**Hand-over after the visit to the garden-centre chain**

Their customers have hedged, uneven lawns and refuse to bury a boundary wire. They want a robotic lawn mower that finds its way by satellite and by cameras that see all round. They would take 20,000 a year.

What they need:

- A cut at least 200 mm wide, with the height set from a phone between 25 and 80 mm.
- It climbs a 40 per cent slope and can stand still on it.
- At least 0.4 m/s, and 2.5 hours on a charge.
- No more than 750 mm long, 520 mm wide and 360 mm high, to pass between beds and under benches.
- At most 15 kg, since one person carries it. The grip must bear 260 N.
- It lives outdoors and gets hosed down: IP45.
- IEC 60335-2-107 applies. It must notice a collision from any side, and stop its blades when lifted. The stop control must survive someone leaning on it with 250 N.
- Battery and blades are changed without opening the dry electronics.

The charging dock and the reference antenna already exist. The dock's sprung plug is 80 x 16 mm, centred 142 mm above the ground, and gives 28 V at 3 A. It takes two upright blades 15 mm apart, with a 5 mm slit between its poles.

The shop price must stay under €1,000, which leaves about €400 for parts and labour.

The maker moulds plastics and assembles garden machines by hand. Its moulds can have slides but no collapsing cores, and it has no paint shop.

---

## What the lawn asks of 15 kg

- **Slope.** At 40 per cent, 15 kg pulls back with 15 x 9.81 x 0.371 = 55 N. I add 14 N for rolling on grass. On two wheels of 113 mm radius that is 69 / 2 x 0.113 = 3.9 N m each.
- **Energy.** I budget a mean draw of 55 W. For 2.5 hours that takes 138 Wh.
- **Stones.** If the cutter catches, the wheels push with their peak torque: 2 x 8 / 0.113 = 142 N.
- **Hands.** 260 N on the grip, 250 N on the stop.

## Choosing the layout

| Question | Chosen | Rejected, and why |
|---|---|---|
| Drive | Two rear wheels, two free casters | Four driven wheels: two more 0.79 kg motors bring 13 kg to 14.6 kg before their housings, and two already have the torque |
| Cutting height | Lift the blade motor | Raise the chassis: all four wheel supports must move, two of them with sealed drives |
| Collisions | The whole shell floats | A switch bar on the nose: it feels only the front and needs wires outside the dry room |
| All-round view | One camera under a convex mirror | Four cameras: three more modules to pay for, and 3 W more out of 55 |
| Dry room | One tub and lid | Separate boxes: more seals, and sealed plugs between them |

From the tail forward come battery, drive axle, cutter and casters. The cutter's axis is 190 mm ahead of the axle, the caster stems 338 mm. The battery behind the axle loads the driven wheels.

## Wheels that pull on a slope

Each wheel has a 24 V, 30 W gear motor giving 42 rpm, 4.5 N m rated and 8 N m peak. That makes 0.50 m/s at 24 V, and 0.45 m/s at the pack's 21.6 V. The motors are 106 mm long and lie end to end across the tub, between pads 260 mm apart.

The axle runs in two 6001 bearings with centres 16 mm apart. The wheel's middle is 30 mm outside the outer one. With half of 13 kg on one wheel, that bearing carries 64 x 46 / 16 = 184 N, far below its rating of over 2 kN.

Torque reaches the plastic wheel through a sintered hexagon, 18 mm across flats. The nut clamps this driver against the axle's shoulder, so no plastic creeps under the clamp. Two staggered rows of 16 lugs grip the grass.

## A disc that travels 70 mm under a dry tub

An 80 W motor drives the disc directly at 3,000 rpm. Three blades swing on pivots at 82 mm radius and fold back when they strike something. Each pulls outward with about 0.0025 x 0.093 x 314² = 23 N.

The motor stands in a cup that slides on two 8 mm rods. An M8 screw lifts it at 220 x 1.25 / 60 = 4.6 mm/s. A bellows seals cup to tub.

The guard's skids ride over humps. The lift itself is rigid: against a stone the cup leans on the collar round it, which spares the rods.

## Casters that report a lift

Each 10 mm stem turns and slides in two plain bushes. When the mower is lifted it drops 12 mm, and the field of its ring magnet turns round at a Hall switch inside the lid. If the whole mower is set down on one caster, 130 N acts at most 46 mm from the bent rod: 6.0 N m, or 61 MPa.

## A shell that feels, a stop that needs no software

The shell stands on four rubber posts, 18 N/mm together, with 12 mm of travel fore and aft. In a collision it stops at once, while some 10.8 kg of chassis carries on with 0.5 x 10.8 x 0.5² = 1.35 J. The posts store 0.5 x 18 x 12² = 1.30 J. Tabs on the tub take what is left and end the travel. Two magnets move over two sensors under the lid, so no wire crosses the wall.

The stop cap takes two magnets away from two Hall switches. Either switch, a broken wire to it, or both casters dropping clears a latch. That cuts the motor supply and brakes wheels and blades without the controller. After 4 mm the cap's skirt and ribs land on the lid, so a leaning person loads the console and not the switches.

## Battery, dock and heat

Twelve 18650 cells give 21.6 V x 6.4 Ah = 138 Wh. They go into their bay from below, behind a gasketed door. The bay's roof has a 12 x 23 mm opening for the plug, so the door's gasket also guards the electronics. The charging port is on the tub's nose, behind a slot in the shell. The 6 W vision computer lies on a finned heat sink that closes a window in the tub's deck, and has no fan. In still air, at about 6 W/m²K, its 0.025 m² or so warm by 6 / (6 x 0.025) = 40 K; whether the module bears that on a hot day must be worked out before release.

## What the main pieces are made of

At 20,000 a year moulds and dies pay. Without a paint shop, visible plastics are coloured through. That slides free every piece, with no collapsing core, must be settled with the mould design.

| Pieces | Material | Process and what it asks |
|---|---|---|
| Shell, trim, bumper, lid, camera housing, stop cap and yoke, tail, wheel covers | ASA | Moulded; slides for the shell's nose slot and reflector window; pins through the cover's slots form its hooks |
| Tub, wheels, blade guard, battery door | PP-GF30 | Moulded; caster sockets reamed in line |
| Cutter guide, motor cup, axle housings | PA6-GF30 | Moulded; rod and bearing seats machined to size |
| Blade disc, charging port | PA6-GF30 | Moulded |
| Dome, camera pod | PC | Moulded; the dome is fed at its apex |
| Treads | TPE | Moulded over the wheels |
| Caster halves | PA6 | One mould, welded in pairs |
| Caster forks | Stainless 304 | Bent rod, drilled after bending |
| Wheel axles; drivers | Stainless 303; sintered stainless | Turned and milled; pressed and sintered |
| Lead screw; nut | Stainless 304; brass | Headed, rolled and grooved; turned |
| Blades | Stainless 420 | Blanked, hardened, ground |
| Heat sink | Aluminium A380 | Die cast, tapped |
| Mirror, its arms and cap | ABS | Moulded; the mirror is plated |
| Pod and lamp windows | PC | Die cut from sheet |

Motors, pack, cameras, vision module, bearings, bushes, bellows, rubber posts and seals are bought.

## Cables that ride, cables that unplug

The blade motor's cable is tied to the cup's arm and has a loop for the 70 mm of travel. Combs on both sides of the tub carry the long runs. Cables to lid and drive motors have 150 mm to spare for unplugging. Leads of different jobs have plugs that don't interchange.

## Putting it together

Casters and sealed drives go into the tub, then the cutter from above, then the boards. The lid is built up with console, cameras and dome, plugged in, and closed on a hollow silicone cord by 16 screws. Shell, wheels, battery, tail, guard and blades follow. Battery and blades come out from below with the lid shut.

## Against the brief

| Target | Verdict |
|---|---|
| Cut 200 mm | Met: 2 x (82 + 28) = 220 mm |
| Height 25 to 80 mm | Met: 20 to 90 mm; the vision module has Wi-Fi and Bluetooth, but setting the height from a phone is to be tested |
| Climb 40 per cent | Torque met, 4.5 against 3.9 N m; grip on wet grass to be tested |
| Stand on the slope | To be tested with power, since the motors hold it electrically; missed without power, since there is no brake. Each drive motor needs one that springs shut without power and holds 55 x 0.113 = 6.2 N m at the wheel, since one wheel may have to hold alone |
| 0.4 m/s | Met at the pack's nominal 21.6 V: 0.45 m/s. Missed with a nearly flat pack, at 18 V: 0.50 x 18 / 24 = 0.37 m/s; the drive motors need a winding a tenth faster |
| 2.5 hours | To be tested; 138 Wh at 55 W leaves no margin. The brakes draw more, so the pack needs 3.5 Ah cells: 21.6 x 7 = 151 Wh, or 60 W. That leaves 5 W for both brakes, so their current must drop once they are open |
| 750 x 520 x 360 mm | Met: about 655 x 470 x 320 mm |
| 15 kg | Met: 13 kg |
| Grip, 260 N | About 16 MPa where the handle's ribs meet the tub; to be tested |
| Stop, 250 N | To be tested |
| IP45, IEC 60335-2-107 | To be tested |
| Collision from any side | In front, the wheels' 142 N can shift the shell 142 / 18 = 7.9 mm over its sensors; the shift at which they respond must be set and tested. Missed behind: the fixed tail guard ends within 1 mm of the shell's rear edge, so against a wall it stops the mower before the shell has moved 1 mm, and it has no sensor. A push beside the rear posts hardly swings the shell, but every 18 N shifts its middle 1 mm sideways over the same two sensors; whether they notice is to be tested. The tail guard must hang from the shell, with room for its travel |
| Blades stop when lifted | To be tested; a single dropped caster stops them only through the controller. Either caster must clear the latch, after a short delay to be tested on humps; so must a switch in the grip, since the grip lifts the tail first, and one that feels the shell pulled upward, since a hand may take the tail by its edge |
| Satellite guidance | To be tested; the antenna lies under the camera housing's roof |
| All-round view | Met toward the horizon, but for two thin mirror arms that cross the view behind; the shell's fenders and the stop button hide the nearer ground there |
| Dock | Room round the plug met: about 7 mm to spare each side, 2 mm above and below. In the plug's slit, the port's rib leaves only (5 - 2.6) / 2 = 1.2 mm each side, so the port's sides must funnel the plug to the middle before it meets the rib; docking to be tested |
| Battery and blades | Blades met. Battery missed in part: the lid stays shut, but with the door off the plug's opening leads into the dry room. A sealed plug fixed in that opening must enter the pack's socket as the pack is pushed home; the pack needs guides for that, and a strap to pull it out |
| €400 | Not costed; parts and labour must be priced before release. The single all-round camera, the free casters and the shared caster mould serve it |

The model that follows doesn't have these changes yet. All of them must be in and tested before release.

design.py (build123d, millimetres) builds the pieces and their assembly, and ends with product, the parts list, where each made piece names the folder of its shop programs. Its other words: bodies: what moves as one, the first standing still; joins: how the copies of a body hold; joints: a tree, each at 0 in the pose drawn; stops: copies that meet at the end of a range; couples: gears, screws, belts and cables; rolls: how it runs on the floor; springs: their two ends; cables: drawn only; order: each copy with the way it comes from, and how far; show: about six seconds of the product at work; along: threaded on before the wire is fixed; slings: cloth or cord fast to two bodies; limbs: a latch, tab or flap that bends as part of its piece; yearly: how many are made in a year; spec: the ratings, loads, sizes and flows of such a product; drives: what moves each axis. Part 1 of 4:

FILE: design.py
"""Robotic lawn mower: a sealed chassis on two driven wheels and two casters, under a floating shell with a camera dome."""

import functools
import math

from build123d import *
from build123d.topology import SkipClean


DRAFT, SHUT_OFF = 1, 4  # degrees, along the pull of a mould; where its halves shut on each other
SIDES = (1, -1)  # left, right
SUB = Mode.SUBTRACT

# Thread-forming screws: boss, pilot hole, clearance hole
BOSS4, PILOT4, CLEAR4 = 8.5, 3.1, 4.5
BOSS3, PILOT3, CLEAR3 = 6.2, 2.3, 3.4
PCB, PRESS = 1.6, 0.08  # a moulded seat is so much under what is pressed into it
GATE_SINK = 0.5  # a gate on a mating face lies so far under it
RIB_ROOT = 0.8  # radius at the foot of a rib; between two walls it is half a wall

# The skin's left half, station by station from nose to tail: how far the skirt's lip stands out, then the poles of five curves
SKIN = [
    # lip, skirt, crease, the trim's seam, valley, mouth
    (0, (467, 0, 66), (464, 0, 183), (450, 0, 196), (437, 0, 207), (425, 0, 215)),
    (0, (464, 42, 66), (460, 39, 184), (445, 35, 197), (432, 29, 208), (420, 25, 217)),
    (0, (452, 84, 66), (445, 78, 187), (429, 70, 200), (415, 57, 212), (403, 47, 220)),
    (0, (430, 124, 66), (423, 116, 191), (405, 102, 204), (392, 82, 216), (379, 64, 223)),
    (0, (402, 161, 66), (395, 152, 196), (376, 129, 208), (363, 104, 219), (349, 78, 227)),
    (0, (367, 189, 66), (357, 176, 199), (338, 148, 212), (328, 123, 222), (314, 86, 231)),
    (2, (325, 204, 66), (315, 186, 199), (296, 158, 216), (288, 136, 224), (275, 92, 235)),
    (5, (280, 208, 66), (272, 188, 196), (255, 162, 219), (249, 144, 225), (238, 92, 239)),
    (6, (235, 208, 66), (230, 189, 192), (215, 167, 223), (211, 145, 228), (203, 91, 242)),
    (8, (198, 209, 66), (194, 193, 188), (180, 172, 225), (177, 139, 232), (172, 89, 244)),
    (9, (170, 212, 66), (166, 202, 184), (150, 175, 226), (147, 132, 236), (145, 87, 246)),
    (3, (150, 230, 66), (141, 220, 180), (126, 178, 232), (124, 127, 239), (122, 85, 247)),
    (1, (130, 232, 66), (118, 222, 202), (102, 179, 246), (101, 123, 242), (100, 83, 248)),
    (1, (100, 231, 80), (90, 220, 228), (76, 179, 263), (76, 119, 244), (76, 80, 249)),
    (1, (55, 229, 110), (51, 217, 249), (42, 178, 275), (45, 116, 246), (48, 77, 250)),
    (1, (0, 226, 140), (0, 215, 258), (2, 176, 278), (10, 112, 247), (18, 73, 251)),
    (1, (-50, 224, 148), (-48, 214, 250), (-40, 173, 271), (-25, 108, 247), (-10, 68, 251)),
    (2, (-95, 220, 148), (-88, 210, 236), (-75, 169, 260), (-55, 104, 247), (-35, 64, 251)),
    (4, (-128, 214, 148), (-118, 199, 233), (-101, 162, 255), (-82, 99, 247), (-54, 60, 251)),
    (7, (-154, 199, 148), (-141, 180, 238), (-114, 144, 254), (-102, 91, 246), (-69, 52, 251)),
    (8, (-166, 170, 148), (-155, 153, 243), (-125, 123, 253), (-113, 79, 245), (-77, 42, 251)),
    (8, (-169, 135, 148), (-160, 120, 246), (-132, 101, 245), (-116, 62, 246), (-81, 32, 251)),
    (8, (-170, 95, 148), (-166, 94, 218), (-136, 76, 242), (-117, 44, 246), (-83, 22, 251)),
    (8, (-170, 48, 148), (-167, 48, 217), (-138, 40, 243), (-118, 22, 247), (-84, 11, 251)),
    (8, (-170, 0, 148), (-167, 0, 217), (-138, 0, 243), (-118, 0, 247), (-84, 0, 251)),
]
SKIN_WALL, TRIM_WALL, TRIM_GAP, TRIM_LIP = 3.6, 2.8, 0.1, 8
DECK_DROP = TRIM_WALL + TRIM_GAP  # the shell's deck lies so far under the trim's face
HEM_Z, TAIL_HEM_Z, NOSE_HEM_Z = 49, 106, 88
ARCH_R, ARCH_Z, ARCH_BAND, ARCH_PROUD = 134, 111, 12, 1.2
ARCH_INBOARD, ARCH_UNDER_DECK = 150, 225  # between the wheels the arch stays under the deck
SLOT_W, SLOT_H, SLOT_Z, SLOT_ROUND = 95, 22, 142, 2  # for the dock's plug
NOTCH_Y, NOTCH_Z = 135, 128  # the hand's way to the handle
REFLECTOR_W, REFLECTOR_H, REFLECTOR_Z = 60, 14, 186
TRIM_SCREWS = [(372, 104), (280, 132), (120, 142), (15, 135), (-85, 122)]
TRIM_BOSS, SPRUE_AT, SPRUE_HOLE = 11, (252, 106), 7
SKIRT_RIBS = (6.6, 7, 7.4, 7.8, 9.2, 19, 19.5, 20, 20.5, 21, 22)  # stations of the skin

# The bumper's left half: poles of its foot, its shoulder and its root on the shell; behind its ends they dive under the hem
BUMPER = [
    ((480, 0), (474, 0, 104), (461, 0, 109)),
    ((477, 43), (471, 43, 104), (458, 41, 109)),
    ((465, 89), (457, 87, 104), (445, 82, 109)),
    ((444, 132), (435, 128, 104), (423, 121, 109)),
    ((416, 171), (407, 166, 104), (396, 156, 109)),
    ((385, 202), (376, 194, 104), (367, 181, 109)),
    ((356, 218), (349, 206, 104), (344, 192, 109)),
    ((334, 223), (327, 210, 105), (322, 196, 110)),
    ((317, 224), (311, 212, 98), (304, 199, 103)),
    ((304, 223), (301, 215, 76), (293, 202, 80)),
    ((296, 221), (297, 218, 48), (289, 205, 50)),
    ((284, 220), (286, 217, 26), (280, 205, 31)),
    ((250, 202), (253, 199, 26), (257, 186, 31)),
    ((230, 110), (234, 110, 26), (246, 105, 31)),
    ((230, 0), (234, 0, 26), (246, 0, 31)),
]
BUMPER_HEM_Z, BUMPER_WALL = 51, 3
COMB_N, COMB_PITCH, COMB_W, COMB_FIN, COMB_TIP_Z, COMB_TOP_Z = 20, 13, 3.4, 3.6, 57, 85  # teeth: their width at the tip and at the root of the fin behind
BUMPER_SCREWS, BUMPER_SCREW_Z, BUMPER_PILOT = (57, 150), 96, 10.5

# Chassis: corners (x, y, radius) of its left half, and its levels
TUB_NOSE, TUB_SIDE, TUB_TAIL = 425, 120, -100
TUB = [(TUB_NOSE, 52, 36), (297, TUB_SIDE, 60), (TUB_TAIL, TUB_SIDE, 24)]
WALL, TUB_WALL = 3, 4
FLOOR_Z, DECK_Z, STEP_X = 70, 125, 52  # the floor steps up over the cutter
FLANGE_Z, RIM_Z, LID_Z, FLANGE_W = 164, 170, 196, 17
SHELF_Z = FLANGE_Z + WALL
CORD, CORD_BORE, GROOVE_W, RIM_OUT = 4, 2.4, 5, 12.5  # the rim seal is hollow, so that it doesn't bend the flanges apart
RIM_SCREWS = [(TUB_NOSE + RIM_OUT, 26), (376, 92), *((x, TUB_SIDE + RIM_OUT) for x in (282, 200, 122, 46, -72)), (TUB_TAIL - RIM_OUT, 50)]
# The shell floats on four rubber posts, 18 N/mm in all: they take up the mower's 1.3 J within the travel, with less than 260 N
MOUNTS, MOUNT_D, MOUNT_H, MOUNT_PLATE, MOUNT_BUSH, MOUNT_HOLE, MOUNT_WELL = [(222, 151), (-55, 151)], 20, 30, 2, 9.4, 6.6, 18
FLOAT, YAW, MOUNT_TOP = 12, 1, SHELF_Z + MOUNT_H  # fore and aft; degrees about the rear posts, 9 sideways at the nose
NOSE_STOP, TAIL_STOP, FLANK_STOP, STOP_TAB = 447.5, (-153.5, 68), (218, 185.85), 12  # tips of the tub's tabs that end the shell's travel, and their width
BUMP_MAGNET, BUMP_MAGNET_Z, BUMP_SENSOR = (148, 104), 198.5, (143, 105.5)  # each sensor lies aslant of its magnet: the sum of both tells fore and aft, their difference the side
CABLE_COMB_X, LANES = 190, {"lift": (74, 170, 3), "home": (82, 153.6, 2.8), "computer": (90, 178, 3.6), "left drop": (98, 174, 2.8),
                            "right drop": (-76, 174, 2.8), "blade": (-84, 180, 4.6), "radio": (-92, 166, 3), "charge": (-99, 172, 2.4)}  # y, level and diameter of each cable
SWITCH_AT, SWITCH_HOLE = (-83, 113), 19.2  # y and level: under the handle, 180 behind the blades
VENT_AT, SPEAKER_AT, SPEAKER_Z = (32, -80), (92, -88), 136.5

# Battery: twelve upright 18650 cells across the tail
BAY_X, BAY_L, BAY_W, BAY_TOP = -56, 45, 122, 145
CELL_D, CELL_L, CELL_PITCH, PACK_H = 18.4, 65, 19, 72.5
DOOR_SCREWS, GASKET, SQUEEZED, GASKET_W, LIMITER = [(BAY_X - 32, 36), (BAY_X + 32, 36)], 1.5, 1, 6, 5
DOOR_L, DOOR_W, PACK_LEAD = BAY_L + 31, BAY_W + 14, (BAY_X - 9, 40)
FOAM_L, FOAM_W, FOAM_T = 34, 60, 5

# Drive: along each axle, from the face of the tub's pad outward
AXLE_Z, PAD_Y, PAD_PITCH, PAD_BORE = 113, 130, 54, 57.4
MOTOR_PCD, MOTOR_FLANGE, HOUSING_T, HOUSING_L = 42, 52, 3.5, 52
BEARING_AT, SEAL_AT, HUB_AT, HUB_L, AXLE_L = (17, 33), 44, 55, 21, 90
AXLE_D, AXLE_SEAT, COLLAR_AT, COLLAR_D, TANG, TANG_IN = 12, 27.94, 3, 16, 6, 10
DRIVER_BORE, AXLE_FLATS, FLATS_L, DRIVER_HEX, DRIVER_FLANGE, DRIVER_FLANGE_T, WHEEL_BOSS = 10, 8.5, 16, 18, 25, 2, 26.6
WHEEL_AT, WHEEL_W, WHEEL_R, TREAD_R, RIM_R = 43, 48, 113, 104, 99
LUGS, LUG_TURN = 16, 7.4
WEB_Z, WEB_T, RIM_T = 22, 4, 3.4
COVER_T, COVER_DISH, SPOKE_W, SPOKE_SUNK, BOSS_R, BOSS_H = 2.2, 7, 46, 0.6, 31, 6
SPOKE_SLOT_R, SPOKE_SLOT_L, SPOKE_SLOT_W, HOOK_L = 65, 36, 8, 14

# Casters
CASTER_X, CASTER_Y, CASTER_R, CASTER_HALF, TRAIL = 338, 118, 41, 29, 21
FORK_D, FORK_BEND, CRANK_Z, CRANK_Y = 10, 15, 95, 41
CASTER_HUB, CASTER_SOCKET, SOCKET_D, CASTER_DROP = 24, (114, RIM_Z + WALL), 19, 12  # a caster drops so far when the mower is lifted
SOCKET_WEB_T, SOCKET_WEB_L, SOCKET_WEB_TURN, SOCKET_WEB_ROOT = 3.2, 60, 45, 0.5  # two splayed webs tie a socket to the wall, and run out from its foot under the deck
SOCKET_EAR = 15  # radius of the tub's flange round a socket
STEM_SEAT, BUSH_OVERSIZE = 12, 0.04  # H7, for plain bushes 10 x 12, which are sold oversize to be pressed into it
RING_D, RING_H, RING_Z, STEM_PIN, STEM_TOP = 20, 5, CASTER_SOCKET[1] + 1 + CASTER_DROP, 2.5, 196  # the stem's magnet, south face down
SHIM_Z = CASTER_SOCKET[0] - 2  # the shim lies under the lower bush's flange
STEM_PINS = (SHIM_Z - STEM_PIN / 2, RING_Z + RING_H + STEM_PIN / 2)  # one under the shim carries the mower's nose, one lies over the magnet

# Cutter: levels in the cup are counted from the blades' underside
CUTTER_X, CUT_LOW, CUT_DRAWN, CUT_HIGH = 190, 20, 50, 90
BLADES, PIVOT_R, BLADE_L, BLADE_W, BLADE_T, BLADE_HEEL, BLADE_BEVEL = 3, 82, 35, 18, 0.6, 7, 20  # 220 cut
DISC_R, DISC_Z, DISC_SEAT, DISC_PCD, BLADE_HOLE = 95, 1, 10, 33, 5.8
HUB_FLANGE, HUB_BOSS, HUB_PILOT, HUB_STEP, HUB_TOP, SET_SCREW_Z = 44, 20, 14, 16, 26, 21
GUARD_RIM, GUARD_COMB, GUARD_PITCH, GUARD_INLET, SKID_R = -4, 4, 24, 11, 142  # lower edge; inlets on each side, their pitch and top; the skids' reach
CUP_D, CUP_WALL, CUP_FLOOR, CUP_TOP, CUP_PCD, GUARD_PCD, GUARD_R, GUARD_T = 72, 2.5, 30, 159, 36, 60, 118, 3
GUARD_GATE = (-45, 0)  # a pad for the sprue
ARM_Z, ARM_RIB, ARM_RUN_OUT = CUP_TOP - 18, 4.5, (33, 55)  # the ribs under the arm run out between these places
GUIDE_Z, GUIDE_HOLE, GUIDE_COLLAR, GUIDE_SEAL = 138, 74, 82, 96  # the cup runs free in the hole, and leans on it when the guard meets an obstacle
GUIDE_TOP = GUIDE_Z + WALL
CUFF_L, BELLOWS_WALL, BAND_W, CUFF_TOP = 6, 1.6, 5, CUP_TOP - WALL - CUP_WALL / 2  # the upper cuff ends under the radius of the cup's arm
GUIDE_SCREWS = [(CUTTER_X + x, 46) for x in (-46, 46, 106)]
ROD_D, ROD_X, ROD_Y, ROD_FOOT, ROD_TOP, ROD_SEAT, ROD_STOP = 8, CUTTER_X + 66, 30, 129.5, 254, 7.95, CUT_LOW + ARM_Z - 1
SOCKET_Z, CLIP_GROOVE, BUSH_SEAT, LIFT_BEARING_Z, CABLE_FORK = 134, 0.9, 9.97, 133, (CUTTER_X + 62, -47)
SCREW_X, SCREW_D, SCREW_PITCH, JOURNAL, JOURNAL_FLAT = CUTTER_X + 68, 8, 1.25, 6, 5.5
NUT_D, NUT_L, NUT_FLANGE, NUT_FLANGE_T = 12.06, 7.5, 16, 3  # knurled
LIFT_PLATE_L, LIFT_PLATE_W, LIFT_PILOT = 28, 60, 12.1
MODULE, TEETH, GEAR_W, GEAR_WEB, GEAR_HUB, GEAR_FOOT = 1, 30, 5, 3.4, 9, LIFT_BEARING_Z + 6 - GUIDE_TOP
GEAR_GATE = 5.6  # from the gear's axis
LIFT_MOTOR_X, LIFT_PLATE_Z, LIFT_PLATE_T, LIFT_POST_Y, LIFT_PCD = SCREW_X + MODULE * TEETH, 152, 2, 24, 22
HOME_SENSOR, HOME_Z = (ROD_X, 47), 150

# Dome: height, nose, tail and half width of a teardrop that is widest at DOME_X
DOME_X, DOME_WALL = 265, 3
DOME = [(LID_Z + 2, 399, 74, 88), (232, 392, 83, 83), (262, 377, 114, 75), (290, 352, 161, 60), (308, 323, 202, 42), (317, 295, 238, 22), (320, 272, 260, 5)]
DOME_FOOT = [(414, 30, 20), (352, 82, 60), (262, 104, 120), (165, 92, 90), (63, 34, 20)]
DOME_GASKET_HOLE = [(393, 22, 14), (342, 66, 50), (262, 86, 110), (168, 74, 80), (80, 22, 14)]
DOME_SCREWS = [(379, 52), (324, 82), (262, 95), (206, 90), (150, 77), (105, 51), (71, 24)]
FOOT_Z, FOOT_TOP = LID_Z + SQUEEZED, LID_Z + 3.5
HOUSING, HOUSING_TOP, HOUSING_LEAN, HOUSING_WALL = [(356, 26, 12), (292, 56, 14), (190, 50, 14), (143, 26, 14)], 264, 10, 2.2
HOUSING_SCREWS = [(250, 74), (124, 14)]
EYE_X, ARM_TURN, ARM_FOOT_R, ARM_T, MIRROR_R, MIRROR_Z = 268, 135, 26, 3, 20, 307
WINDOW_Z, WINDOW_L, WINDOW_H, PANE_T, LAMP = 244, 58, 30, 1, 20
WIFI_X, WIFI_L, WIFI_W, WIFI_T = 335, 10, 35, 1  # the antenna lies under the housing's roof, clear of metal
WIFI_RISE, WIFI_DROP = (308, 8), (352, 48)  # its coax passes through the lid's opening, and round the computer board's edge
POD_X, POD_W, POD_H, POD_Z, STALK_W, STALK_X = 409, 60, 34, 243, 16, 403
STALK_SLOT = (5, 12, 0.8)  # length, width and corner: the pod's plug passes through it
POD_LENS, POD_LAMP, POD_TOF = (14, 13), (-16, 9), (6, 9)  # place and diameter; width and height
POD_GATE_X, POD_GATE_W = POD_X - 2, 4  # the gate lies under the stalk's front wall

# Console
CONSOLE, CONSOLE_Z = (-80, 60, 64), 239
CONSOLE_EDGE = 2.5  # radius; the film lies inside it
STOP_X, STOP_L, STOP_W, STOP_Z, STOP_TRAVEL, STOP_WALL = -28, 50, 72, 253, 4, 2.2
STEM_Y, STEM_D, SLEEVE_Z, STOP_MAGNET, STOP_MAGNET_Z, STOP_SPRING_D, STOP_SPRING_WIRE = 20, 8, 216, (-12, 8), 221.4, 12, 0.9
KEYS_X, KEY_Y, KEY_L, KEY_W = (9, 21, 33, 45), 38, 8, 10
KEYPAD_SQUEEZE = 0.9
SCREEN_X, SCREEN_L, SCREEN_W, FILM_L, FILM_W, FILM_T = 30, 32, 46, 55, 110, 0.5

# Boards: centre, level of the underside, length, width, screw holes on one side (from the centre)
MOTOR_BOARD = ((26, 0), 158, 152, 120, [(-70, 52), (70, 52)])
COMPUTER_BOARD = ((363, 0), 138, 90, 84, [(-39, 36), (39, 36)])
RADIO_BOARD = ((95, 0), 183.4, 56, 84, [(-23, 37), (23, 37)])
PANEL_BOARD = ((17, 0), 226, 72, 114, [(-28, 51), (28, 51)])
HALL_L, HALL_W, HALL_HOLE, DROP_BOARD_IN = 30, 16, 11, 29.6  # a drop board's centre lies so far inboard of its caster's stem
# Sockets, from the centre of their board
MOTOR_PLUGS = {"battery": (-66, 36), "switch": (-68, 14), "charge": (-68, -4), "left wheel": (-10, 52), "right wheel": (-10, -52), "blade": (40, -52), "lift": (40, 53), "left drop": (58, 53), "right drop": (58, -53),
               "computer": (70, 34), "home": (70, 18), "left bump": (70, 6), "panel": (70, -11), "right bump": (70, -28), "sounder": (70, -39)}
COMPUTER_PLUGS = {"link": (-38, 18), "radio": (-38, -4), "top camera": (-38, -22), "front camera": (38, 0), "left lamp": (38, 22), "right lamp": (38, -22)}
RADIO_PLUGS = {"link": (23, 0), "satellite": (20, 16), "radio": (-22, -8)}
PANEL_PLUGS, HALL_PLUG = {"link": (-29, -33), "display": (-29, 33)}, (0, 3.5)

# Heat sink: it closes a window in the tub's deck from below; the vision module lies on its pedestal, and its fins hang in the open air
MODULE_W, MODULE_H, SINK_L, SINK_W, SINK_T, SINK_D, SINK_POSTS, SINK_SCREWS = 40, 6, 76, 90, 3.5, 62, [(0, 26)], [(-24, 38), (24, 38)]
SINK_FINS, SINK_PITCH, FIN_L, FIN_H, FIN_T = 7, 9, 56, 20, 3.2

# Charging port
PORT_W, PORT_H, PORT_D, PORT_WALL, CONTACT_X = 100, 26, 16.5, 2.5, 17
PORT_BACK, TERMINAL_D = 3, 7  # a brass sleeve passes through port and tub, so that each terminal clamps only metal
CONTACT_W, CONTACT_T, CONTACT_BEND, CONTACT_FOOT, CONTACT_REACH, CONTACT_RISE = 14, 0.8, 2.4, 7, 10, 13

TAIL_X, TAIL_Y = TUB_TAIL - 3, 150
TAIL = [(TAIL_X, TAIL_Y, 6), (-162, TAIL_Y, 34), (-178, 60, 200)]
TAIL_CROWN = [(TAIL_X - 1, 130, 5), (-128, 130, 14), (-138, 56, 150)]
TAIL_FOOT_Z, TAIL_SEAM_Z, TAIL_DECK_Z, TAIL_TOP_Z, TAIL_WALL, TAIL_VALLEY, TAIL_BLEND = 38, 50, 67, 97, 2.8, 68, 4
TAIL_POSTS = [(-84, 102), (-60, 102)]
TAIL_SCREWS = [(-152, 52, 53), (-118, 112, 82)]  # x, y, level of the joint
GRILLE_X, GRILLE_Y, GRILLE_TOP, GRILLE_SLOTS, GRILLE_PITCH, GRILLE_SCREW = -144, 55, 92, 5, 16, (-114, 44)


# ---------------------------------------------------------------- Sketches and features

def both(points):
    return [(p[0], side * p[1], *p[2:]) for p in points for side in SIDES]


def around(d, count, first=0, at=(0, 0)):
    turns = [math.radians(first + k * 360 / count) for k in range(count)]
    return [(at[0] + d / 2 * math.cos(a), at[1] + d / 2 * math.sin(a)) for a in turns]


def slope(degrees):
    return math.tan(math.radians(degrees))


def rect(x0, x1, y0, y1, r=0):
    with BuildSketch() as sketch:
        with Locations(((x0 + x1) / 2, (y0 + y1) / 2)):
            RectangleRounded(abs(x1 - x0), abs(y1 - y0), r) if r else Rectangle(abs(x1 - x0), abs(y1 - y0))
    return sketch.sketch


def patch(at, length, width, r=0):
    return rect(at[0] - length / 2, at[0] + length / 2, at[1] - width / 2, at[1] + width / 2, r)


def figure(*corners):
    clockwise = sum(a[0] * b[1] - b[0] * a[1] for a, b in zip(corners, corners[1:] + corners[:1])) < 0
    with BuildSketch() as sketch:
        Polygon(*(corners[::-1] if clockwise else corners), align=None)
    return sketch.sketch


def outline(half, grow=0):
    """A closed outline from the corners (x, y, radius) of its left half, grown all round."""
    corners = [*half, *((x, -y, r) for x, y, r in half[::-1])]
    points, grown = [Vector(x, y) for x, y, _ in corners], []
    for k, p in enumerate(points):
        a, b = (p - points[k - 1]).normalized(), (points[(k + 1) % len(points)] - p).normalized()
        grown.append((p + Vector(a.Y + b.Y, -a.X - b.X) * (grow / (1 + a.dot(b))), corners[k][2] + math.copysign(1, a.cross(b).Z) * grow))
    with BuildSketch() as sketch:
        Polygon(*(p for p, _ in grown), align=None)
        for p, r in grown:
            fillet(sketch.vertices().sort_by_distance(p)[0], r)
    return sketch.sketch


def drafted(sketch, z0, z1, draft=DRAFT, on=Plane.XY):
    """The sketch (or several) extruded from z0 to z1, narrowing by the draft."""
    faces, rise = [f for s in (sketch if isinstance(sketch, list) else [sketch]) for f in s.faces()], (0, 0, abs(z1 - z0))
    solids = [Solid.extrude(f, rise) for f in faces]
    solids = [s.draft(s.faces().filter_by(lambda f: abs(f.normal_at().Z) < 0.5), Plane.XY, draft) for s in solids] if draft else solids
    return [on.offset(z0).location * (s if z1 > z0 else s.mirror(Plane.XY)) for s in solids]


def pad(sketch, z0, z1, draft=DRAFT, mode=Mode.ADD, on=Plane.XY):
    add(drafted(sketch, z0, z1, draft, on), mode=mode)


def cones(points, d, z0, z1, draft=DRAFT, on=Plane.XY):
    """Round posts from z0 to z1, d across at z1 and thicker toward z0 by the draft."""
    h, places = abs(z1 - z0), [on.location * Plane((p[0], p[1], z0), z_dir=(0, 0, z1 - z0)).location for p in points]
    return [at * (Solid.make_cone(d / 2 + h * slope(draft), d / 2, h) if draft else Solid.make_cylinder(d / 2, h)) for at in places]


def posts(points, d, z0, z1, draft=DRAFT, on=Plane.XY):
    add(cones(points, d, z0, z1, draft, on))


def holes(points, d, z0, z1, draft=0, on=Plane.XY):
    add(cones(points, d, z0, z1, draft, on), mode=SUB)


def spun(*profile):
    """A profile of (radius, z) revolved about Z."""
    return Solid.revolve(Face(Wire.make_polygon([(r, 0, z) for r, z in profile])), 360, Axis.Z)


def tube(bore, outside, z0, z1):
    return spun((bore / 2, z0), (outside / 2, z0), (outside / 2, z1), (bore / 2, z1))


def hexagon(flats):
    with BuildSketch() as sketch:
        RegularPolygon(flats / 2, 6, major_radius=False)
    return sketch.sketch


def flatted(d, across, flats=1):
    """A circle with a flat on +X, or on both sides."""
    with BuildSketch() as sketch:
        Circle(d / 2)
        add(rect(-d, across - d / 2, -d, d) if flats == 1 else patch((0, 0), across, 2 * d), mode=Mode.INTERSECT)
    return sketch.sketch


def edges_at(part, *levels):
    """The edges that lie in these levels."""
    return part.edges().filter_by(lambda e: any(all(abs((e @ u).Z - z) < 1e-4 for u in (0, 0.4, 1)) for z in levels))


def corners(part, inside=True):
    """The edges where two faces meet in a sharp inside corner, or in an outside one."""
    first, found = {}, ShapeList()
    for face in part.faces():
        for edge in face.edges():
            if edge in first:
                a, b = face.normal_at(edge @ 0.5), first[edge].normal_at(edge @ 0.5)
                if a.get_angle(b) > 25 and (a.cross(b).dot(edge % 0.5) < 0) == inside:
                    found.append(edge)
            first[edge] = face
    return found


def board_holes(board):
    (x, y), *_, half = board
    return [(x + u, y + v) for u, v in both(half)]


def hall_holes(at):
    return [(at[0] + side * HALL_HOLE, at[1]) for side in SIDES]


# ---------------------------------------------------------------- Flowing surfaces

def ring(half):
    """A closed, fair curve from the poles of its left half, nose first."""
    poles = [*half[::-1], *(Vector(p.X, -p.Y, p.Z) for p in half[1:-1])]
    return Wire([Edge.make_bspline(poles[-1:] + poles[:-1], range(len(poles) + 1), 3, periodic=True)])


def tangents(half):
    poles = [Vector(half[1].X, -half[1].Y, half[1].Z), *half, Vector(half[-2].X, -half[-2].Y, half[-2].Z)]
    return [(b - a).normalized() for a, b in zip(poles, poles[2:])]


def moved(half, out=0, up=0):
    """The poles moved outward in plan and upward, by one size or by one for each."""
    out, up = (v if isinstance(v, list) else [v] * len(half) for v in (out, up))
    return [p + Vector(t.Y, -t.X, 0).normalized() * o + Vector(0, 0, u) for p, t, o, u in zip(half, tangents(half), out, up)]


def station(half, u):
    """The point of the curve at a station, which may lie between two poles."""
    k, t = int(u), u % 1
    weights = ((1 - t) ** 3, 3 * t ** 3 - 6 * t * t + 4, -3 * t ** 3 + 3 * t * t + 3 * t + 1, t ** 3)
    return sum((p * (w / 6) for p, w in zip(half[k - 1:k + 3], weights)), Vector())


def level(half, z, draft=0):
    """The poles taken down or up to the height z, spreading downward by the draft."""
    return moved(half, [(p.Z - z) * slope(draft) for p in half], [z - p.Z for p in half])


def between(a, b, share, crown=0):
    return [p + (q - p) * share + Vector(0, 0, crown * (q - p).length) for p, q in zip(a, b)]


def sunk(before, half, after, depth):
    """The poles moved into the skin, so that the bands on both sides lie depth lower."""
    normals = [[t.cross(way * (q - p)).normalized() for p, q, t in zip(half, other, tangents(half))] for way, other in ((-1, before), (1, after))]
    return [p - (m + n) * (depth / (1 + m.dot(n))) for p, m, n in zip(half, *normals)]


def skinned(*bands, capped=True):
    """A solid from bands, each lofted through its curves; the first and last curve are flat and get a lid, or they are the same."""
    faces = [f for band in bands for f in Shell.make_loft([ring(r) for r in band], ruled=len(band) == 2).faces()]
    faces += [Face(ring(r)) for r in (bands[0][0], bands[-1][-1])] if capped else []
    return Solid(Shell(faces))


def backward(bands):
    return [band[::-1] for band in bands[::-1]]


@functools.cache
def skin_curves():
    skirt, crease, seam, valley, mouth = ([Vector(row[k]) for row in SKIN] for k in range(1, 6))
    edge = moved(skirt, [row[0] + 0.3 for row in SKIN], -10)
    return {"foot": level(edge, 36, 2), "edge": edge, "skirt": skirt, "waist": moved(between(skirt, crease, 0.5), 0.2), "crease": crease, "shoulder": between(crease, seam, 0.5, 0.03), "seam": seam,
            "crown": between(seam, valley, 0.33, 0.05), "flank": between(seam, valley, 0.67, 0.02), "valley": valley, "deck": between(valley, mouth, 0.5, 0.03), "mouth": mouth}


def wall_bands(depth, drop):
    """Skirt, flank and shoulder, depth under the skin; they end drop under the seam."""
    c = skin_curves()
    foot, edge, skirt, waist = (moved(c[k], -depth) for k in ("foot", "edge", "skirt", "waist"))
    crease, shoulder = sunk(c["waist"], c["crease"], c["shoulder"], depth), sunk(c["crease"], c["shoulder"], c["seam"], depth)
    return [[foot, edge], [edge, skirt], [skirt, waist, crease], [crease, shoulder, moved(c["seam"], 0, -drop)]]


def deck_bands(drop, outer=0, inner=0):
    """Fenders and deck, drop under the skin, and cut back at their outer and inner edge."""
    c = skin_curves()
    seam, mouth = between(c["seam"], c["crown"], outer), between(c["mouth"], c["deck"], inner)
    return [[moved(r, 0, -drop) for r in band] for band in ([seam, c["crown"], c["flank"], c["valley"]], [c["valley"], c["deck"], mouth])]


@functools.cache
def under_skin(depth=0, drop=0):
    """All that lies depth under the walls and drop under the deck; it rises through the mouth."""
    deck = deck_bands(drop)
    return skinned(*wall_bands(depth, drop), *deck, [deck[-1][-1], level(deck[-1][-1], 262, 4)])


def mid_shell():
    return under_skin(SKIN_WALL / 2, DECK_DROP + SKIN_WALL / 2)


def inside_shell():
    return under_skin(SKIN_WALL, DECK_DROP + SKIN_WALL)


def surface_at(solid, start, way):
    """The plane that touches the solid where a ray first meets it, x level and z outward."""
    point, normal = min(solid.find_intersection_points(Axis(start, way)), key=lambda hit: (hit[0] - Vector(start)).length)
    return Plane(point, x_dir=Vector(0, 0, 1).cross(normal) if abs(way[2]) < 1 else None, z_dir=normal)


@functools.cache
def trim_screws():
    """Where the trim's bosses stand in the shell's wells."""
    return both([(x, y, round(surface_at(under_skin(), (x, y, 400), (0, 0, -1)).origin.Z) - TRIM_WALL - TRIM_BOSS) for x, y in TRIM_SCREWS])


@functools.cache
def bumper_screws():
    return [surface_at(inside_shell(), (600, side * y, BUMPER_SCREW_Z), (-1, 0, 0)) for y in BUMPER_SCREWS for side in SIDES]


@functools.cache
def reflector_plane():
    return surface_at(inside_shell(), (-300, 0.01, REFLECTOR_Z), (1, 0, 0))


def arch_ends(r):
    return [(r * math.cos(math.radians(a)), ARCH_Z + r * math.sin(math.radians(a))) for a in (6, 165)]


def hem_profiles():
    """What is cut from under the shell: seen from the side, nose, skirt, wheel arch and tail; seen from behind, the notch under the handle."""
    front, rear = arch_ends(ARCH_R)
    with BuildSketch() as side:
        with BuildLine():
            FilletPolyline((600, NOSE_HEM_Z), (342, NOSE_HEM_Z), (316, HEM_Z), (139, HEM_Z), front, radius=6)
            ThreePointArc(front, (0, ARCH_Z + ARCH_R), rear)
            FilletPolyline(rear, (-141, TAIL_HEM_Z), (-300, TAIL_HEM_Z), radius=6)
            Polyline((-300, TAIL_HEM_Z), (-300, -100), (600, -100), (600, NOSE_HEM_Z))
        make_face()
    with BuildSketch() as notch:
        Polygon((-NOTCH_Y - 9, 100), (NOTCH_Y + 9, 100), (NOTCH_Y, NOTCH_Z), (-NOTCH_Y, NOTCH_Z), align=None)
        fillet(notch.vertices().group_by(Axis.Y)[-1], 10)
    return side.sketch, notch.sketch


def shell_hem(side, notch):
    with BuildPart() as hem:
        pad(side, -320, 320, 0, on=Plane.XZ)
        pad(patch((0, 0), 2 * ARCH_R, 2 * ARCH_INBOARD), ARCH_UNDER_DECK, ARCH_Z + ARCH_R + 1, 0, SUB)
        pad(notch, -300, -150, 0, on=Plane.YZ)
    return hem.part


@functools.cache
def bumper_body(depth=0):
    foot = [Vector(*row[0], 15) for row in BUMPER]
    shoulder, root = ([Vector(row[k]) for row in BUMPER] for k in (1, 2))
    curves = [moved(foot, -depth), sunk(foot, shoulder, root, depth), sunk(shoulder, root, moved(root, -10, 4), depth)]
    curves.append(level(moved(curves[-1], -6), 20))
    return skinned(*zip(curves, curves[1:]))


def bumper_hem():
    """What is cut from under the bumper, seen from ahead: its hem, and the arched slots between the comb's teeth."""
    foot = (COMB_PITCH - COMB_W) / 2
    head, end = foot - (COMB_TOP_Z - COMB_TIP_Z) * slope(3.2), COMB_N * COMB_PITCH / 2 + foot
    slots = [(COMB_PITCH * (COMB_N / 2 - k) + u, z) for k in range(COMB_N + 1) for u, z in ((foot, COMB_TIP_Z), (head, COMB_TOP_Z), (-head, COMB_TOP_Z), (-foot, COMB_TIP_Z))]
    side = [(320, -100), (320, BUMPER_HEM_Z), (200, BUMPER_HEM_Z), (end + 5, BUMPER_HEM_Z + 3)]
    with BuildSketch() as hem:
        add(figure(*side, *slots, *((-y, z) for y, z in side[::-1])))
        fillet(hem.vertices().group_by(Axis.Y)[-1], 2.9)
    return drafted(hem.sketch, 150, 600, 0, Plane.YZ)[0]


@functools.cache
def dome_body(depth=0):
    """The teardrop, depth under its face; a hollow runs on through the foot."""
    front, back = ((1.02, 0), (0.97, 0.33), (0.76, 0.68), (0.4, 0.93), (0, 1.02)), ((0.3, 0.95), (0.6, 0.77), (0.84, 0.52), (0.97, 0.25), (1.015, 0))
    rows = [[Vector(DOME_X + (end - DOME_X) * u, wide * v, z) for end, shares in ((nose, front), (tail, back)) for u, v in shares] for z, nose, tail, wide in DOME]
    first = moved(rows[0], -depth)
    rows = [level(first, LID_Z - 1 if depth else FOOT_Z + 1, 2), *(sunk(*rows[k - 1:k + 2], depth) for k in range(1, len(rows) - 1)), moved(rows[-1], 0, -depth)]
    return skinned(rows)


# ---------------------------------------------------------------- Shell, trim and bumper

def shell_wells():
    """Wells in the deck, under the trim: place, diameter at the floor, and the levels of the floor's underside and top."""
    return [(at, MOUNT_WELL, MOUNT_TOP, MOUNT_TOP + WALL) for at in both(MOUNTS)] + [((x, y), 9, z - 2.5, z) for x, y, z in trim_screws()]


@functools.cache
def nose_slot():
    """The dock's plug enters here. The rim is rounded, and follows the curve of the nose."""
    def poles(grow):
        w, h = SLOT_W / 2 + grow, SLOT_H / 2 + grow
        top = [(0, h), (w / 3, h), (2 * w / 3, h), (w - 7, h), (w - 3.5, h), (w, h), (w, h - 3.5)]
        return [(y, SLOT_Z + z) for y, z in (*top, *((y, -z) for y, z in top[::-1]))]
    skin = [surface_at(under_skin(), (600, y + 0.01, z), (-1, 0, 0)).origin.X for y, z in poles(0)]
    flat = lambda x, grow: [Vector(x, *at) for at in poles(grow)]
    curved = lambda out, grow: [Vector(x + out, *at) for x, at in zip(skin, poles(grow))]
    rim = [curved(-SLOT_ROUND, 0), curved(-0.3 * SLOT_ROUND, 0.35 * SLOT_ROUND), curved(0.4, 1.3 * SLOT_ROUND)]
    return skinned([flat(445, -0.6), rim[0]], rim, [rim[-1], flat(470, 1.6 * SLOT_ROUND)])


def arch_bands():
    """A raised band round each wheel arch."""
    front, rear = arch_ends(ARCH_R + ARCH_BAND)
    with BuildSketch() as side:
        with BuildLine():
            ThreePointArc(front, (0, ARCH_Z + ARCH_R + ARCH_BAND), rear)
            Polyline(rear, (rear[0] - 15, TAIL_HEM_Z - 6), (100, HEM_Z - 6), (front[0] + 6, HEM_Z - 6), front)
        make_face()
    with BuildPart() as bands:
        for way in SIDES:
            pad(side.sketch, way * 180, way * 260, 0, on=Plane.XZ)
        add(under_skin(-ARCH_PROUD), mode=Mode.INTERSECT)
        add(mid_shell(), mode=SUB)
    return bands.solids()


def reflector_window():
    return drafted(patch((0, 0), REFLECTOR_W + 1.6, REFLECTOR_H + 1.6, 2.8), 5, -2, 6.5, reflector_plane())[0]


def shell_ribs():
    """Upright wedges on the skirt's inside, ahead of the wheels and behind them; they run out in the leaning wall."""
    lower, upper = (moved(skin_curves()[k], -SKIN_WALL) for k in ("skirt", "waist"))
    ribs = []
    for u in SKIRT_RIBS:
        way, foot, top = station(lower, u + 0.05) - station(lower, u - 0.05), station(lower, u), station(upper, u)
        along, out = Vector(way.X, way.Y, 0).normalized(), Vector(way.Y, -way.X, 0).normalized()
        lean, rise = (foot - top).dot(out), Vector(0, 0, top.Z - foot.Z)
        sections = [(foot + rise * 0.15, 1.5 - 0.15 * lean, 0.6 - lean + rise.Z * slope(0.5), 0.5), (foot + rise * 0.98, 2 - lean, 0.6 - lean, 0.5 + rise.Z * slope(0.5))]
        rib = Solid.make_loft([Wire.make_polygon([at + out * v + along * s for s, v in ((-t, back), (t, back), (t, front), (-t, front))]) for at, back, front, t in sections], ruled=True)
        ribs += [rib, rib.mirror(Plane.XZ)]
    return ribs


def shell_bands():
    """The shell's outside from hem to mouth, and its inside."""
    outside, inside = wall_bands(0, 0), wall_bands(SKIN_WALL, DECK_DROP + SKIN_WALL)
    deck, under = deck_bands(DECK_DROP, inner=0.25), deck_bands(DECK_DROP + SKIN_WALL, inner=0.25)
    under[-1][-1] = moved(under[-1][-1], -0.2)
    return [*outside, [outside[-1][-1], deck[0][0]], *deck, [deck[-1][-1], under[-1][-1]]], [*inside, *under]


def well_walls():
    """Each well drains through two slots in its foot. Two hollow posts, open below, carry the magnets."""
    with BuildPart() as walls:
        for (x, y), d, under, floor in shell_wells():
            posts([(x, y)], d + 5, 290, under)
            pad([rect(x - d / 6, x + d / 6, y + side * 0.36 * d, y + side * d) for side in SIDES], under, floor, 3, SUB)
        posts(both([BUMP_MAGNET]), 10.5, 290, BUMP_MAGNET_Z)
        holes(both([BUMP_MAGNET]), 6.1, BUMP_MAGNET_Z, BUMP_MAGNET_Z + 10, 0.5)
        holes(both([BUMP_MAGNET]), 4.6, BUMP_MAGNET_Z, 290, 0.5)
    return walls.solids()


def well_rooms():
    """The wells' insides, with a screw hole in each floor."""
    with BuildPart() as rooms:
        for at, d, under, floor in shell_wells():
            posts([at], d, 291, floor)
            posts([at], MOUNT_HOLE if d == MOUNT_WELL else CLEAR3, floor, under, 0)
    return rooms.solids()


def make_shell():
    outside, inside = shell_bands()
    with BuildPart() as wells:
        add(well_walls())
        add(mid_shell(), mode=Mode.INTERSECT)
    with BuildPart() as shell, SkipClean():
        add(skinned(*outside, *backward(inside), [inside[0][0], outside[0][0]], capped=False))
        add(arch_bands())
        add(shell_hem(*hem_profiles()), mode=SUB)
        add(wells.part)
        add(well_rooms(), mode=SUB)
        add([nose_slot(), reflector_window()], mode=SUB)
        add(shell_ribs())
        add([cone for plane in bumper_screws() for cone in cones([(0, 0)], CLEAR3, -2, 5, 0, plane)], mode=SUB)
        split(bisect_by=Plane.XZ)
        mirror(about=Plane.XZ)
        holes([SPRUE_AT], SPRUE_HOLE, 215, 240)  # the sprue is drilled out under the trim
    return shell.part


def trim_bands():
    """The trim's face from its outer edge to the foot of its lip, and its underside."""
    top, under = deck_bands(0, outer=0.03), deck_bands(TRIM_WALL, outer=0.03, inner=0.15)
    top[0][0], mouth = moved(top[0][0], -TRIM_WALL * slope(SHUT_OFF)), top[-1][-1]
    lip, heel = moved(mouth, -1.2, -TRIM_LIP), moved(mouth, 0.4, -TRIM_LIP)
    return [[under[0][0], top[0][0]], *top, [mouth, lip]], [*under, [under[-1][-1], heel], [heel, lip]]


def trim_bosses():
    with BuildPart() as bosses:
        for at in trim_screws():
            posts([at], BOSS3, 290, at[2], 0.5)
            holes([at], PILOT3, at[2] - 1, at[2] + TRIM_BOSS - 2)
        add(under_skin(0, TRIM_WALL / 2), mode=Mode.INTERSECT)
    return bosses.part


def make_trim():
    face, underside = trim_bands()
    with BuildPart() as trim:
        add(skinned(*face, *backward(underside), capped=False))
        add(trim_bosses())
    return trim.part


def bumper_fins():
    """Behind each tooth, a fin runs back to the shell."""
    return drafted([rect(400, 490, y - COMB_FIN / 2, y + COMB_FIN / 2) for y in ((k - (COMB_N - 1) / 2) * COMB_PITCH for k in range(COMB_N))], 112, BUMPER_HEM_Z, 0.5)


def bumper_bosses():
    return [drafted(rect(-3.2, 3.2, -19, 2), 112, BUMPER_SCREW_Z - 3, 1, Plane((seat.origin.X, seat.origin.Y, 0), x_dir=seat.x_dir))[0] for seat in bumper_screws()]


def make_bumper():
    with BuildPart() as room:
        add(bumper_body(BUMPER_WALL))
        add(bumper_bosses() + bumper_fins(), mode=SUB)
    with BuildPart() as bumper, SkipClean():
        add(bumper_body())
        add(under_skin(-0.05), mode=SUB)
        add(room.part, mode=SUB)
        add(bumper_hem(), mode=SUB)
        add([cone for plane in bumper_screws() for cone in cones([(0, 0)], PILOT3, 1, BUMPER_PILOT, 0, plane)], mode=SUB)
    return bumper.part


def make_reflector():
    with BuildPart() as reflector:
        pad(patch((0, 0), REFLECTOR_W + 6, REFLECTOR_H + 6, 4), 0, -1.5)  # bonded behind the shell's wall
        pad(patch((0, 0), REFLECTOR_W, REFLECTOR_H, 2), 0, SKIN_WALL + 1.5, 2)
        pad(patch((0, 0), REFLECTOR_W - 4, REFLECTOR_H - 4, 1), -1.5, SKIN_WALL - 0.5, 2, SUB)
    return reflector.part


# ---------------------------------------------------------------- Chassis

def pad_plane(side):
    """On the face that the axle housing is screwed to, z outward."""
    return Plane((0, side * PAD_Y, AXLE_Z), x_dir=(1, 0, 0), z_dir=(0, side, 0))


def pad_screws():
    return both([(side * PAD_PITCH / 2, PAD_PITCH / 2) for side in SIDES])


def port_plane():
    """On the tub's drafted nose, z forward."""
    return Plane((TUB_NOSE - (FLANGE_Z - SLOT_Z) * slope(DRAFT), 0, SLOT_Z), x_dir=(0, 1, 0), z_dir=(1, 0, -slope(DRAFT)))


def switch_plane():
    """On the tub's drafted tail, z backward."""
    return Plane((TUB_TAIL + (FLANGE_Z - SWITCH_AT[1]) * slope(DRAFT), *SWITCH_AT), x_dir=(0, 1, 0), z_dir=(-1, 0, -slope(DRAFT)))


def flank_plane(side):
    """On the ground under a caster's stem, y square to the tub's slanted flank and outward."""
    (x0, y0, _), (x1, y1, _) = TUB[:2]
    return Plane((CASTER_X, side * CASTER_Y, 0), x_dir=(side * (x0 - x1), y0 - y1, 0), z_dir=(0, 0, 1))


def drop_holes():
    return [tuple(flank_plane(side).from_local_coords(at))[:2] for side in SIDES for at in hall_holes((0, -DROP_BOARD_IN))]


def sink_screws():
    return [(COMPUTER_BOARD[0][0] + x, y) for x, y in both(SINK_SCREWS)]


def speaker_screws(at=(0, 0)):
    return around(47, 2, 45, at)

def make_tub():
    casters, floor, deck, cutter = both([(CASTER_X, CASTER_Y)]), FLOOR_Z + TUB_WALL, DECK_Z + TUB_WALL, [(CUTTER_X, 0)]
    with BuildSketch() as flange:
        add(outline(TUB, FLANGE_W))
        for x, y in both(MOUNTS):
            add(rect(x - 16, x + 16, math.copysign(TUB_SIDE - 10, y), y + math.copysign(13, y), 8))  # shelf for a rubber post
        with Locations(*casters):
            Circle(SOCKET_EAR)
        fillet([flange.vertices().sort_by_distance(flank_plane(side).from_local_coords((way * SOCKET_EAR, 0)))[0] for side in SIDES for way in SIDES], SOCKET_EAR / 2)
        add(rect(TUB_TAIL - 42, TUB_TAIL, -76, 76, 10))  # handle
        add(rect(TUB_NOSE, NOSE_STOP, -STOP_TAB / 2, STOP_TAB / 2, 4))  # the shell's stops
        add([rect(x, TUB_TAIL - 20, y - STOP_TAB / 2, y + STOP_TAB / 2, 4) for x, y in both([TAIL_STOP])])
        add([rect(x - STOP_TAB / 2, x + STOP_TAB / 2, math.copysign(TUB_SIDE, y), y, 5) for x, y in both([FLANK_STOP])])
    with BuildSketch() as groove:
        add(outline(TUB, GROOVE_W))
        add(outline(TUB), mode=SUB)
    with BuildPart() as room:
        pad(outline(TUB, 0.1 - TUB_WALL), RIM_Z, floor)
        pad(rect(STEP_X - TUB_WALL, 500, -150, 150), FLOOR_Z - 1, deck, mode=SUB)
        fillet(corners(room.part), 1.5 * TUB_WALL)
        fillet(corners(room.part, False) - edges_at(room, RIM_Z), TUB_WALL / 2)
        pad(patch((BAY_X, 0), BAY_L + 2 * WALL, BAY_W + 2 * WALL, 7), FLOOR_Z, BAY_TOP + WALL, 0.5, SUB)
        fillet(edges_at(room, BAY_TOP + WALL), 1.5 * WALL)
        fillet(corners(room.part, False) - edges_at(room, RIM_Z), WALL / 2)
        pad([rect(x - 1, x + 1, -130, 130) for x in (116, 312)], DECK_Z, deck + 7, mode=SUB)  # floor ribs
        pad([rect(-32, STEP_X, y - 1, y + 1) for y in (-45, 45)], FLOOR_Z, floor + 9, mode=SUB)
    with BuildPart() as bay:
        pad(patch((BAY_X, 0), BAY_L, BAY_W, 4), FLOOR_Z, BAY_TOP, 0.5)
        fillet(edges_at(bay, BAY_TOP), WALL / 2)
    foot = CASTER_SOCKET[0]
    with BuildPart() as web:
        pad(rect(-SOCKET_WEB_T / 2, SOCKET_WEB_T / 2, -SOCKET_WEB_L, 0), SHELF_Z, foot, 0.5)
        pad(figure((0, foot), (-SOCKET_WEB_L, foot), (-SOCKET_WEB_L, deck)), -SOCKET_WEB_T, SOCKET_WEB_T, 0, SUB, Plane.YZ)
    with BuildPart() as socket:  # of a caster
        posts([(0, 0)], SOCKET_D, SHELF_Z, foot, 0.5)
        add([Rot(0, 0, side * SOCKET_WEB_TURN) * web.part for side in SIDES])
        fillet(corners(socket.part), SOCKET_WEB_T / 2)
    with BuildPart() as tub:
        pad(outline(TUB), FLANGE_Z, FLOOR_Z)
        pad(rect(STEP_X, 500, -150, 150), FLOOR_Z - 1, DECK_Z, mode=SUB)
        fillet(corners(tub.part), TUB_WALL / 2)
        fillet(corners(tub.part, False) - edges_at(tub, FLANGE_Z), 1.5 * TUB_WALL)
        pad(flange.sketch, FLANGE_Z, SHELF_Z, 0)
        fillet(edges_at(tub, FLANGE_Z) & corners(tub.part), TUB_WALL / 2)
        add([flank_plane(side).location * socket.part for side in SIDES])
        fillet(corners(tub.part), SOCKET_WEB_ROOT)
        pad(outline(TUB, GROOVE_W + 2), SHELF_Z, RIM_Z, 0)
        pad(groove.sketch, SHELF_Z, RIM_Z, 0, SUB)
        # Gussets under the shelves, the handle's lip and ribs
        pad([rect(x + u - 1.2, x + u + 1.2, math.copysign(100, y), y + math.copysign(8, y)) for x, y in both(MOUNTS) for u in (-11, 11)], FLANGE_Z, FLANGE_Z - 14, 0.5)
        pad([rect(TUB_TAIL - 41, TUB_TAIL - 38, -66, 66)] + [rect(TUB_TAIL - 39, TUB_TAIL + 2, y - 1.4, y + 1.4) for y in (-64, 64)], FLANGE_Z, FLANGE_Z - 18)
        posts(casters, SOCKET_D - 0.5, SHELF_Z, CASTER_SOCKET[1])
        for side in SIDES:  # seat of the axle housing
            posts([(0, 0)], 66.6, -13, 0, 0.5, pad_plane(side))
            posts(pad_screws(), BOSS4 - 0.7, -13, 0, 0.5, pad_plane(side))
        add(room.part, mode=SUB)
        for side in SIDES:
            holes([(0, 0)], PAD_BORE, 1, -17, 0.5, pad_plane(side))
            holes([(0, 0)], 63.6, 1, -2, 1, pad_plane(side))
            holes(pad_screws(), PILOT4, 1, -11.5, on=pad_plane(side))
        holes(casters, STEM_SEAT, *CASTER_SOCKET)  # reamed, for a bush from each end
        holes(both(MOUNTS), MOUNT_HOLE, FLANGE_Z, SHELF_Z)
        # Rim bosses
        posts(both(RIM_SCREWS), BOSS4, FLANGE_Z, FLANGE_Z - 7)
        posts(both(RIM_SCREWS), BOSS4, SHELF_Z, RIM_Z)
        holes(both(RIM_SCREWS), PILOT4, RIM_Z, FLANGE_Z - 7)
        # Battery bay, and blind bosses for its door and for the tail
        add(bay.part, mode=SUB)
        pad(patch(PACK_LEAD, PLUG_L + 4, PLUG_W + 4, 3), BAY_TOP, BAY_TOP + WALL, 0, SUB)
        posts(both(DOOR_SCREWS + TAIL_POSTS), BOSS4, floor, FLOOR_Z + 14)
        holes(both(DOOR_SCREWS + TAIL_POSTS), PILOT4, FLOOR_Z, FLOOR_Z + 11.5)
        # Cutter well with a groove for its O-ring, and the guide's bosses
        a = GUIDE_SEAL / 2
        with Locations(*cutter):
            add(spun((a - 2.6, deck), (a + 5.4, deck), (a + 5.2, GUIDE_Z), (a + 3.1, GUIDE_Z), (a + 3, GUIDE_Z - 2), (a - 0.2, GUIDE_Z - 2), (a - 0.3, GUIDE_Z), (a - 2.4, GUIDE_Z)))
            add(spun((a - 0.1, DECK_Z), (a + 2.9, DECK_Z), (a + 2.7, GUIDE_Z - 4.5), (a + 0.1, GUIDE_Z - 4.5)), mode=SUB)
        holes(cutter, GUIDE_COLLAR, DECK_Z, deck)
        posts(both(GUIDE_SCREWS), BOSS4, deck, GUIDE_Z)
        holes(both(GUIDE_SCREWS), PILOT4, GUIDE_Z, GUIDE_Z - 10.8)
        posts([(SCREW_X, 0)], 21, deck, LIFT_BEARING_Z - 0.2)  # backs the lead screw's bearing
        holes([(SCREW_X, 0)], 15.5, LIFT_BEARING_Z, deck, DRAFT)
        # A comb on each side holds the long cables; a rib of the lid closes it
        pad([rect(CABLE_COMB_X - 1.6, CABLE_COMB_X + 1.6, side * 68, side * 106) for side in SIDES], deck, LID_Z - WALL - 4.5, 0.5)
        for y, z, d in LANES.values():
            pad(patch((CABLE_COMB_X, y), 8, d + 0.2), z - d / 2 - 0.1, LID_Z, -0.5, SUB)
        # Bosses for the boards
        for board in (MOTOR_BOARD, COMPUTER_BOARD):
            for at in board_holes(board):
                root = BAY_TOP + WALL if at[0] < 0 else deck
                posts([at], BOSS3, root, board[1], 0.5)
                holes([at], PILOT3, board[1], max(root, board[1] - 26))
        # The heat sink's window, with a seat for its O-ring and a collar that keeps the seat flat; blind bosses for its screws
        window = [COMPUTER_BOARD[0]]
        posts(window, SINK_D + 7, deck, deck + 5)
        holes(window, SINK_D + 0.6, deck + 5, DECK_Z, DRAFT)
        holes(window, SINK_D + 6.6, DECK_Z, DECK_Z + 2, DRAFT)
        posts(sink_screws(), BOSS4, deck, DECK_Z + 12)
        holes(sink_screws(), PILOT4, DECK_Z, DECK_Z + 10.2)
        # Main switch, vent, sounder and charging port
        holes([SWITCH_AT], SWITCH_HOLE, TUB_TAIL - 1, TUB_TAIL + 6, on=Plane.YZ)
        holes([VENT_AT], 6, FLOOR_Z, floor)
        with Locations(SPEAKER_AT):
            add(spun((16.6, deck), (21, deck), (20.9, SPEAKER_Z), (19.8, SPEAKER_Z), (19.8, SPEAKER_Z - 1.2), (17.8, SPEAKER_Z - 1.2), (17.8, SPEAKER_Z), (16.7, SPEAKER_Z)))
        posts(speaker_screws(SPEAKER_AT), BOSS3, deck, SPEAKER_Z)
        holes(speaker_screws(SPEAKER_AT), PILOT3, SPEAKER_Z, SPEAKER_Z - 9)
        holes([SPEAKER_AT, *around(20, 6, at=SPEAKER_AT)], 4, DECK_Z, deck)
        holes([(side * CONTACT_X, SLOT_Z) for side in SIDES], TERMINAL_D + 0.2, TUB_NOSE + 1, TUB_NOSE - 5, on=Plane.YZ)
    return tub.part


def keys():
    return both([(x, KEY_Y) for x in KEYS_X])


def make_lid():
    under, (x0, x1, y), roof = LID_Z - WALL, CONSOLE, CONSOLE_Z - WALL
    stems, hung = both([(STOP_X, STEM_Y)]), board_holes(RADIO_BOARD) + drop_holes() + [p for at in both([BUMP_SENSOR]) for p in hall_holes(at)]
    with BuildPart() as room:
        pad(outline(TUB, 0.1 - WALL), RIM_Z, under, 2)
        pad(rect(x0 + WALL, x1 - WALL, WALL - y, y - WALL, 11), under, roof, 2.8)
        fillet(corners(room.part), 1.5 * WALL)
        fillet(corners(room.part, False) - edges_at(room, RIM_Z), WALL / 2)
    with BuildPart() as lid:
        pad(outline(TUB, FLANGE_W), RIM_Z, RIM_Z + WALL, 0)
        pad(outline(TUB), RIM_Z + WALL, LID_Z, 2)
        pad(rect(x0, x1, -y, y, 14), LID_Z, CONSOLE_Z, 3)  # console
        fillet(corners(lid.part), WALL / 2)
        fillet(edges_at(lid, LID_Z) & corners(lid.part, False), 1.5 * WALL)
        fillet(edges_at(lid, CONSOLE_Z), CONSOLE_EDGE)
        add(room.part, mode=SUB)
        pad(rect(CUTTER_X - 53, LIFT_MOTOR_X + 24, -58, 58, 40), under, LID_Z, 0, SUB)  # the cutter rises through here
        pad([rect(x - 1, x + 1, side * 70, side * (TUB_SIDE - 2.5)) for x in (-70, -20, CABLE_COMB_X, 235) for side in SIDES], under, under - 4)  # ribs
        holes(both(RIM_SCREWS), CLEAR4, RIM_Z, RIM_Z + WALL)
        holes(both([(CASTER_X, CASTER_Y)]), RING_D + 2, RIM_Z, RIM_Z + WALL)  # clears the casters' sockets and magnets
        pad(patch((STALK_X, 0), STALK_SLOT[0] + 2, STALK_SLOT[1] + 2, 1.5), under, LID_Z, 0, SUB)  # for the pod's plug
        # Screen, keys and the stop button's sleeves
        pad([patch((SCREEN_X, 0), SCREEN_L, SCREEN_W, 1)] + [patch(at, KEY_L + 0.6, KEY_W + 0.6, 2.8) for at in keys()], roof, CONSOLE_Z, 0, SUB)
        posts(stems, 14, roof, SLEEVE_Z)
        holes(stems, STEM_D + 0.2, CONSOLE_Z, SLEEVE_Z, 0.5)
        holes(stems, 15.3, CONSOLE_Z, CONSOLE_Z - 1)  # the spring's washer shuts the O-ring in
        holes(stems, STEM_D + 2.7, CONSOLE_Z, CONSOLE_Z - 2.8)
        # Bosses: dome and camera housing from above, boards from below
        posts(both(DOME_SCREWS + HOUSING_SCREWS), BOSS3, under, LID_Z - 10)
        posts(both(DOME_SCREWS), LIMITER, LID_Z, FOOT_Z)  # they set the gasket's squeeze
        holes(both(DOME_SCREWS + HOUSING_SCREWS), PILOT3, FOOT_Z, LID_Z - 8)
        posts(hung, BOSS3, under, RADIO_BOARD[1] + PCB)
        holes(hung, PILOT3, RADIO_BOARD[1], under + 0.8)
        posts(board_holes(PANEL_BOARD), BOSS3, roof, PANEL_BOARD[1] + PCB)
        holes(board_holes(PANEL_BOARD), PILOT3, PANEL_BOARD[1], roof + 0.5)
    return lid.part


def make_rim_seal():
    path = outline(TUB, GROOVE_W / 2).wire()
    with BuildPart() as seal:
        with BuildSketch(Plane(path @ 0, z_dir=path % 0)):
            Circle(CORD / 2)
            Circle(CORD_BORE / 2, mode=SUB)
        sweep(path=path)
    return seal.part


def door_outline():
    return patch((BAY_X, 0), DOOR_L, DOOR_W, 8)


def make_battery_door():
    with BuildPart() as door:
        pad(door_outline(), 0, -WALL, 2)
        pad(patch((BAY_X, 0), BAY_L - 0.6, BAY_W - 0.6, 3.7), 0, 7)  # the pack stands in this rim
        pad(patch((BAY_X, 0), BAY_L - 4.2, BAY_W - 4.8, 2), 7, 0, mode=SUB)
        posts(both(DOOR_SCREWS), 6.8, 0, SQUEEZED)  # they set the gasket's squeeze
        holes(both(DOOR_SCREWS), CLEAR4, SQUEEZED, -WALL)
    return door.part


def make_door_gasket():
    with BuildPart() as gasket:
        pad(patch((BAY_X, 0), BAY_L + 2 * GASKET_W, BAY_W + 2 * GASKET_W, 8), 0, GASKET, 0)
        pad(patch((BAY_X, 0), BAY_L, BAY_W, 4), 0, GASKET, 0, SUB)
    return gasket.part


def make_battery_pad():
    with BuildPart() as foam:
        pad(patch((0, 0), FOAM_L, FOAM_W, 3), 0, FOAM_T, 0)
    return foam.part


def make_charging_port():
    terminals = [(side * CONTACT_X, 0) for side in SIDES]
    with BuildPart() as port:
        pad(patch((0, 0), PORT_W, PORT_H, 5), PORT_D, 0)
        pad(patch((0, 0), PORT_W - 2 * PORT_WALL, PORT_H - 2 * PORT_WALL, 2.5), PORT_D, PORT_BACK, mode=SUB)
        pad(patch((0, 0), 2.6, PORT_H - 3), PORT_BACK, PORT_D - 1)  # parts the two poles
        fillet(corners(port.part).filter_by(lambda e: e.center().Z < PORT_D - 2), PORT_WALL / 2)
        pad([patch((x, side * (CONTACT_W / 2 + 0.9)), 14, 1.5) for x, _ in terminals for side in SIDES], PORT_BACK, PORT_BACK + 2)  # keep the contacts from turning
        holes(terminals, TERMINAL_D + 0.2, 0, PORT_BACK)
        holes(terminals, TERMINAL_D + 3.4, 0, 1.2)  # O-ring seats
    return port.part
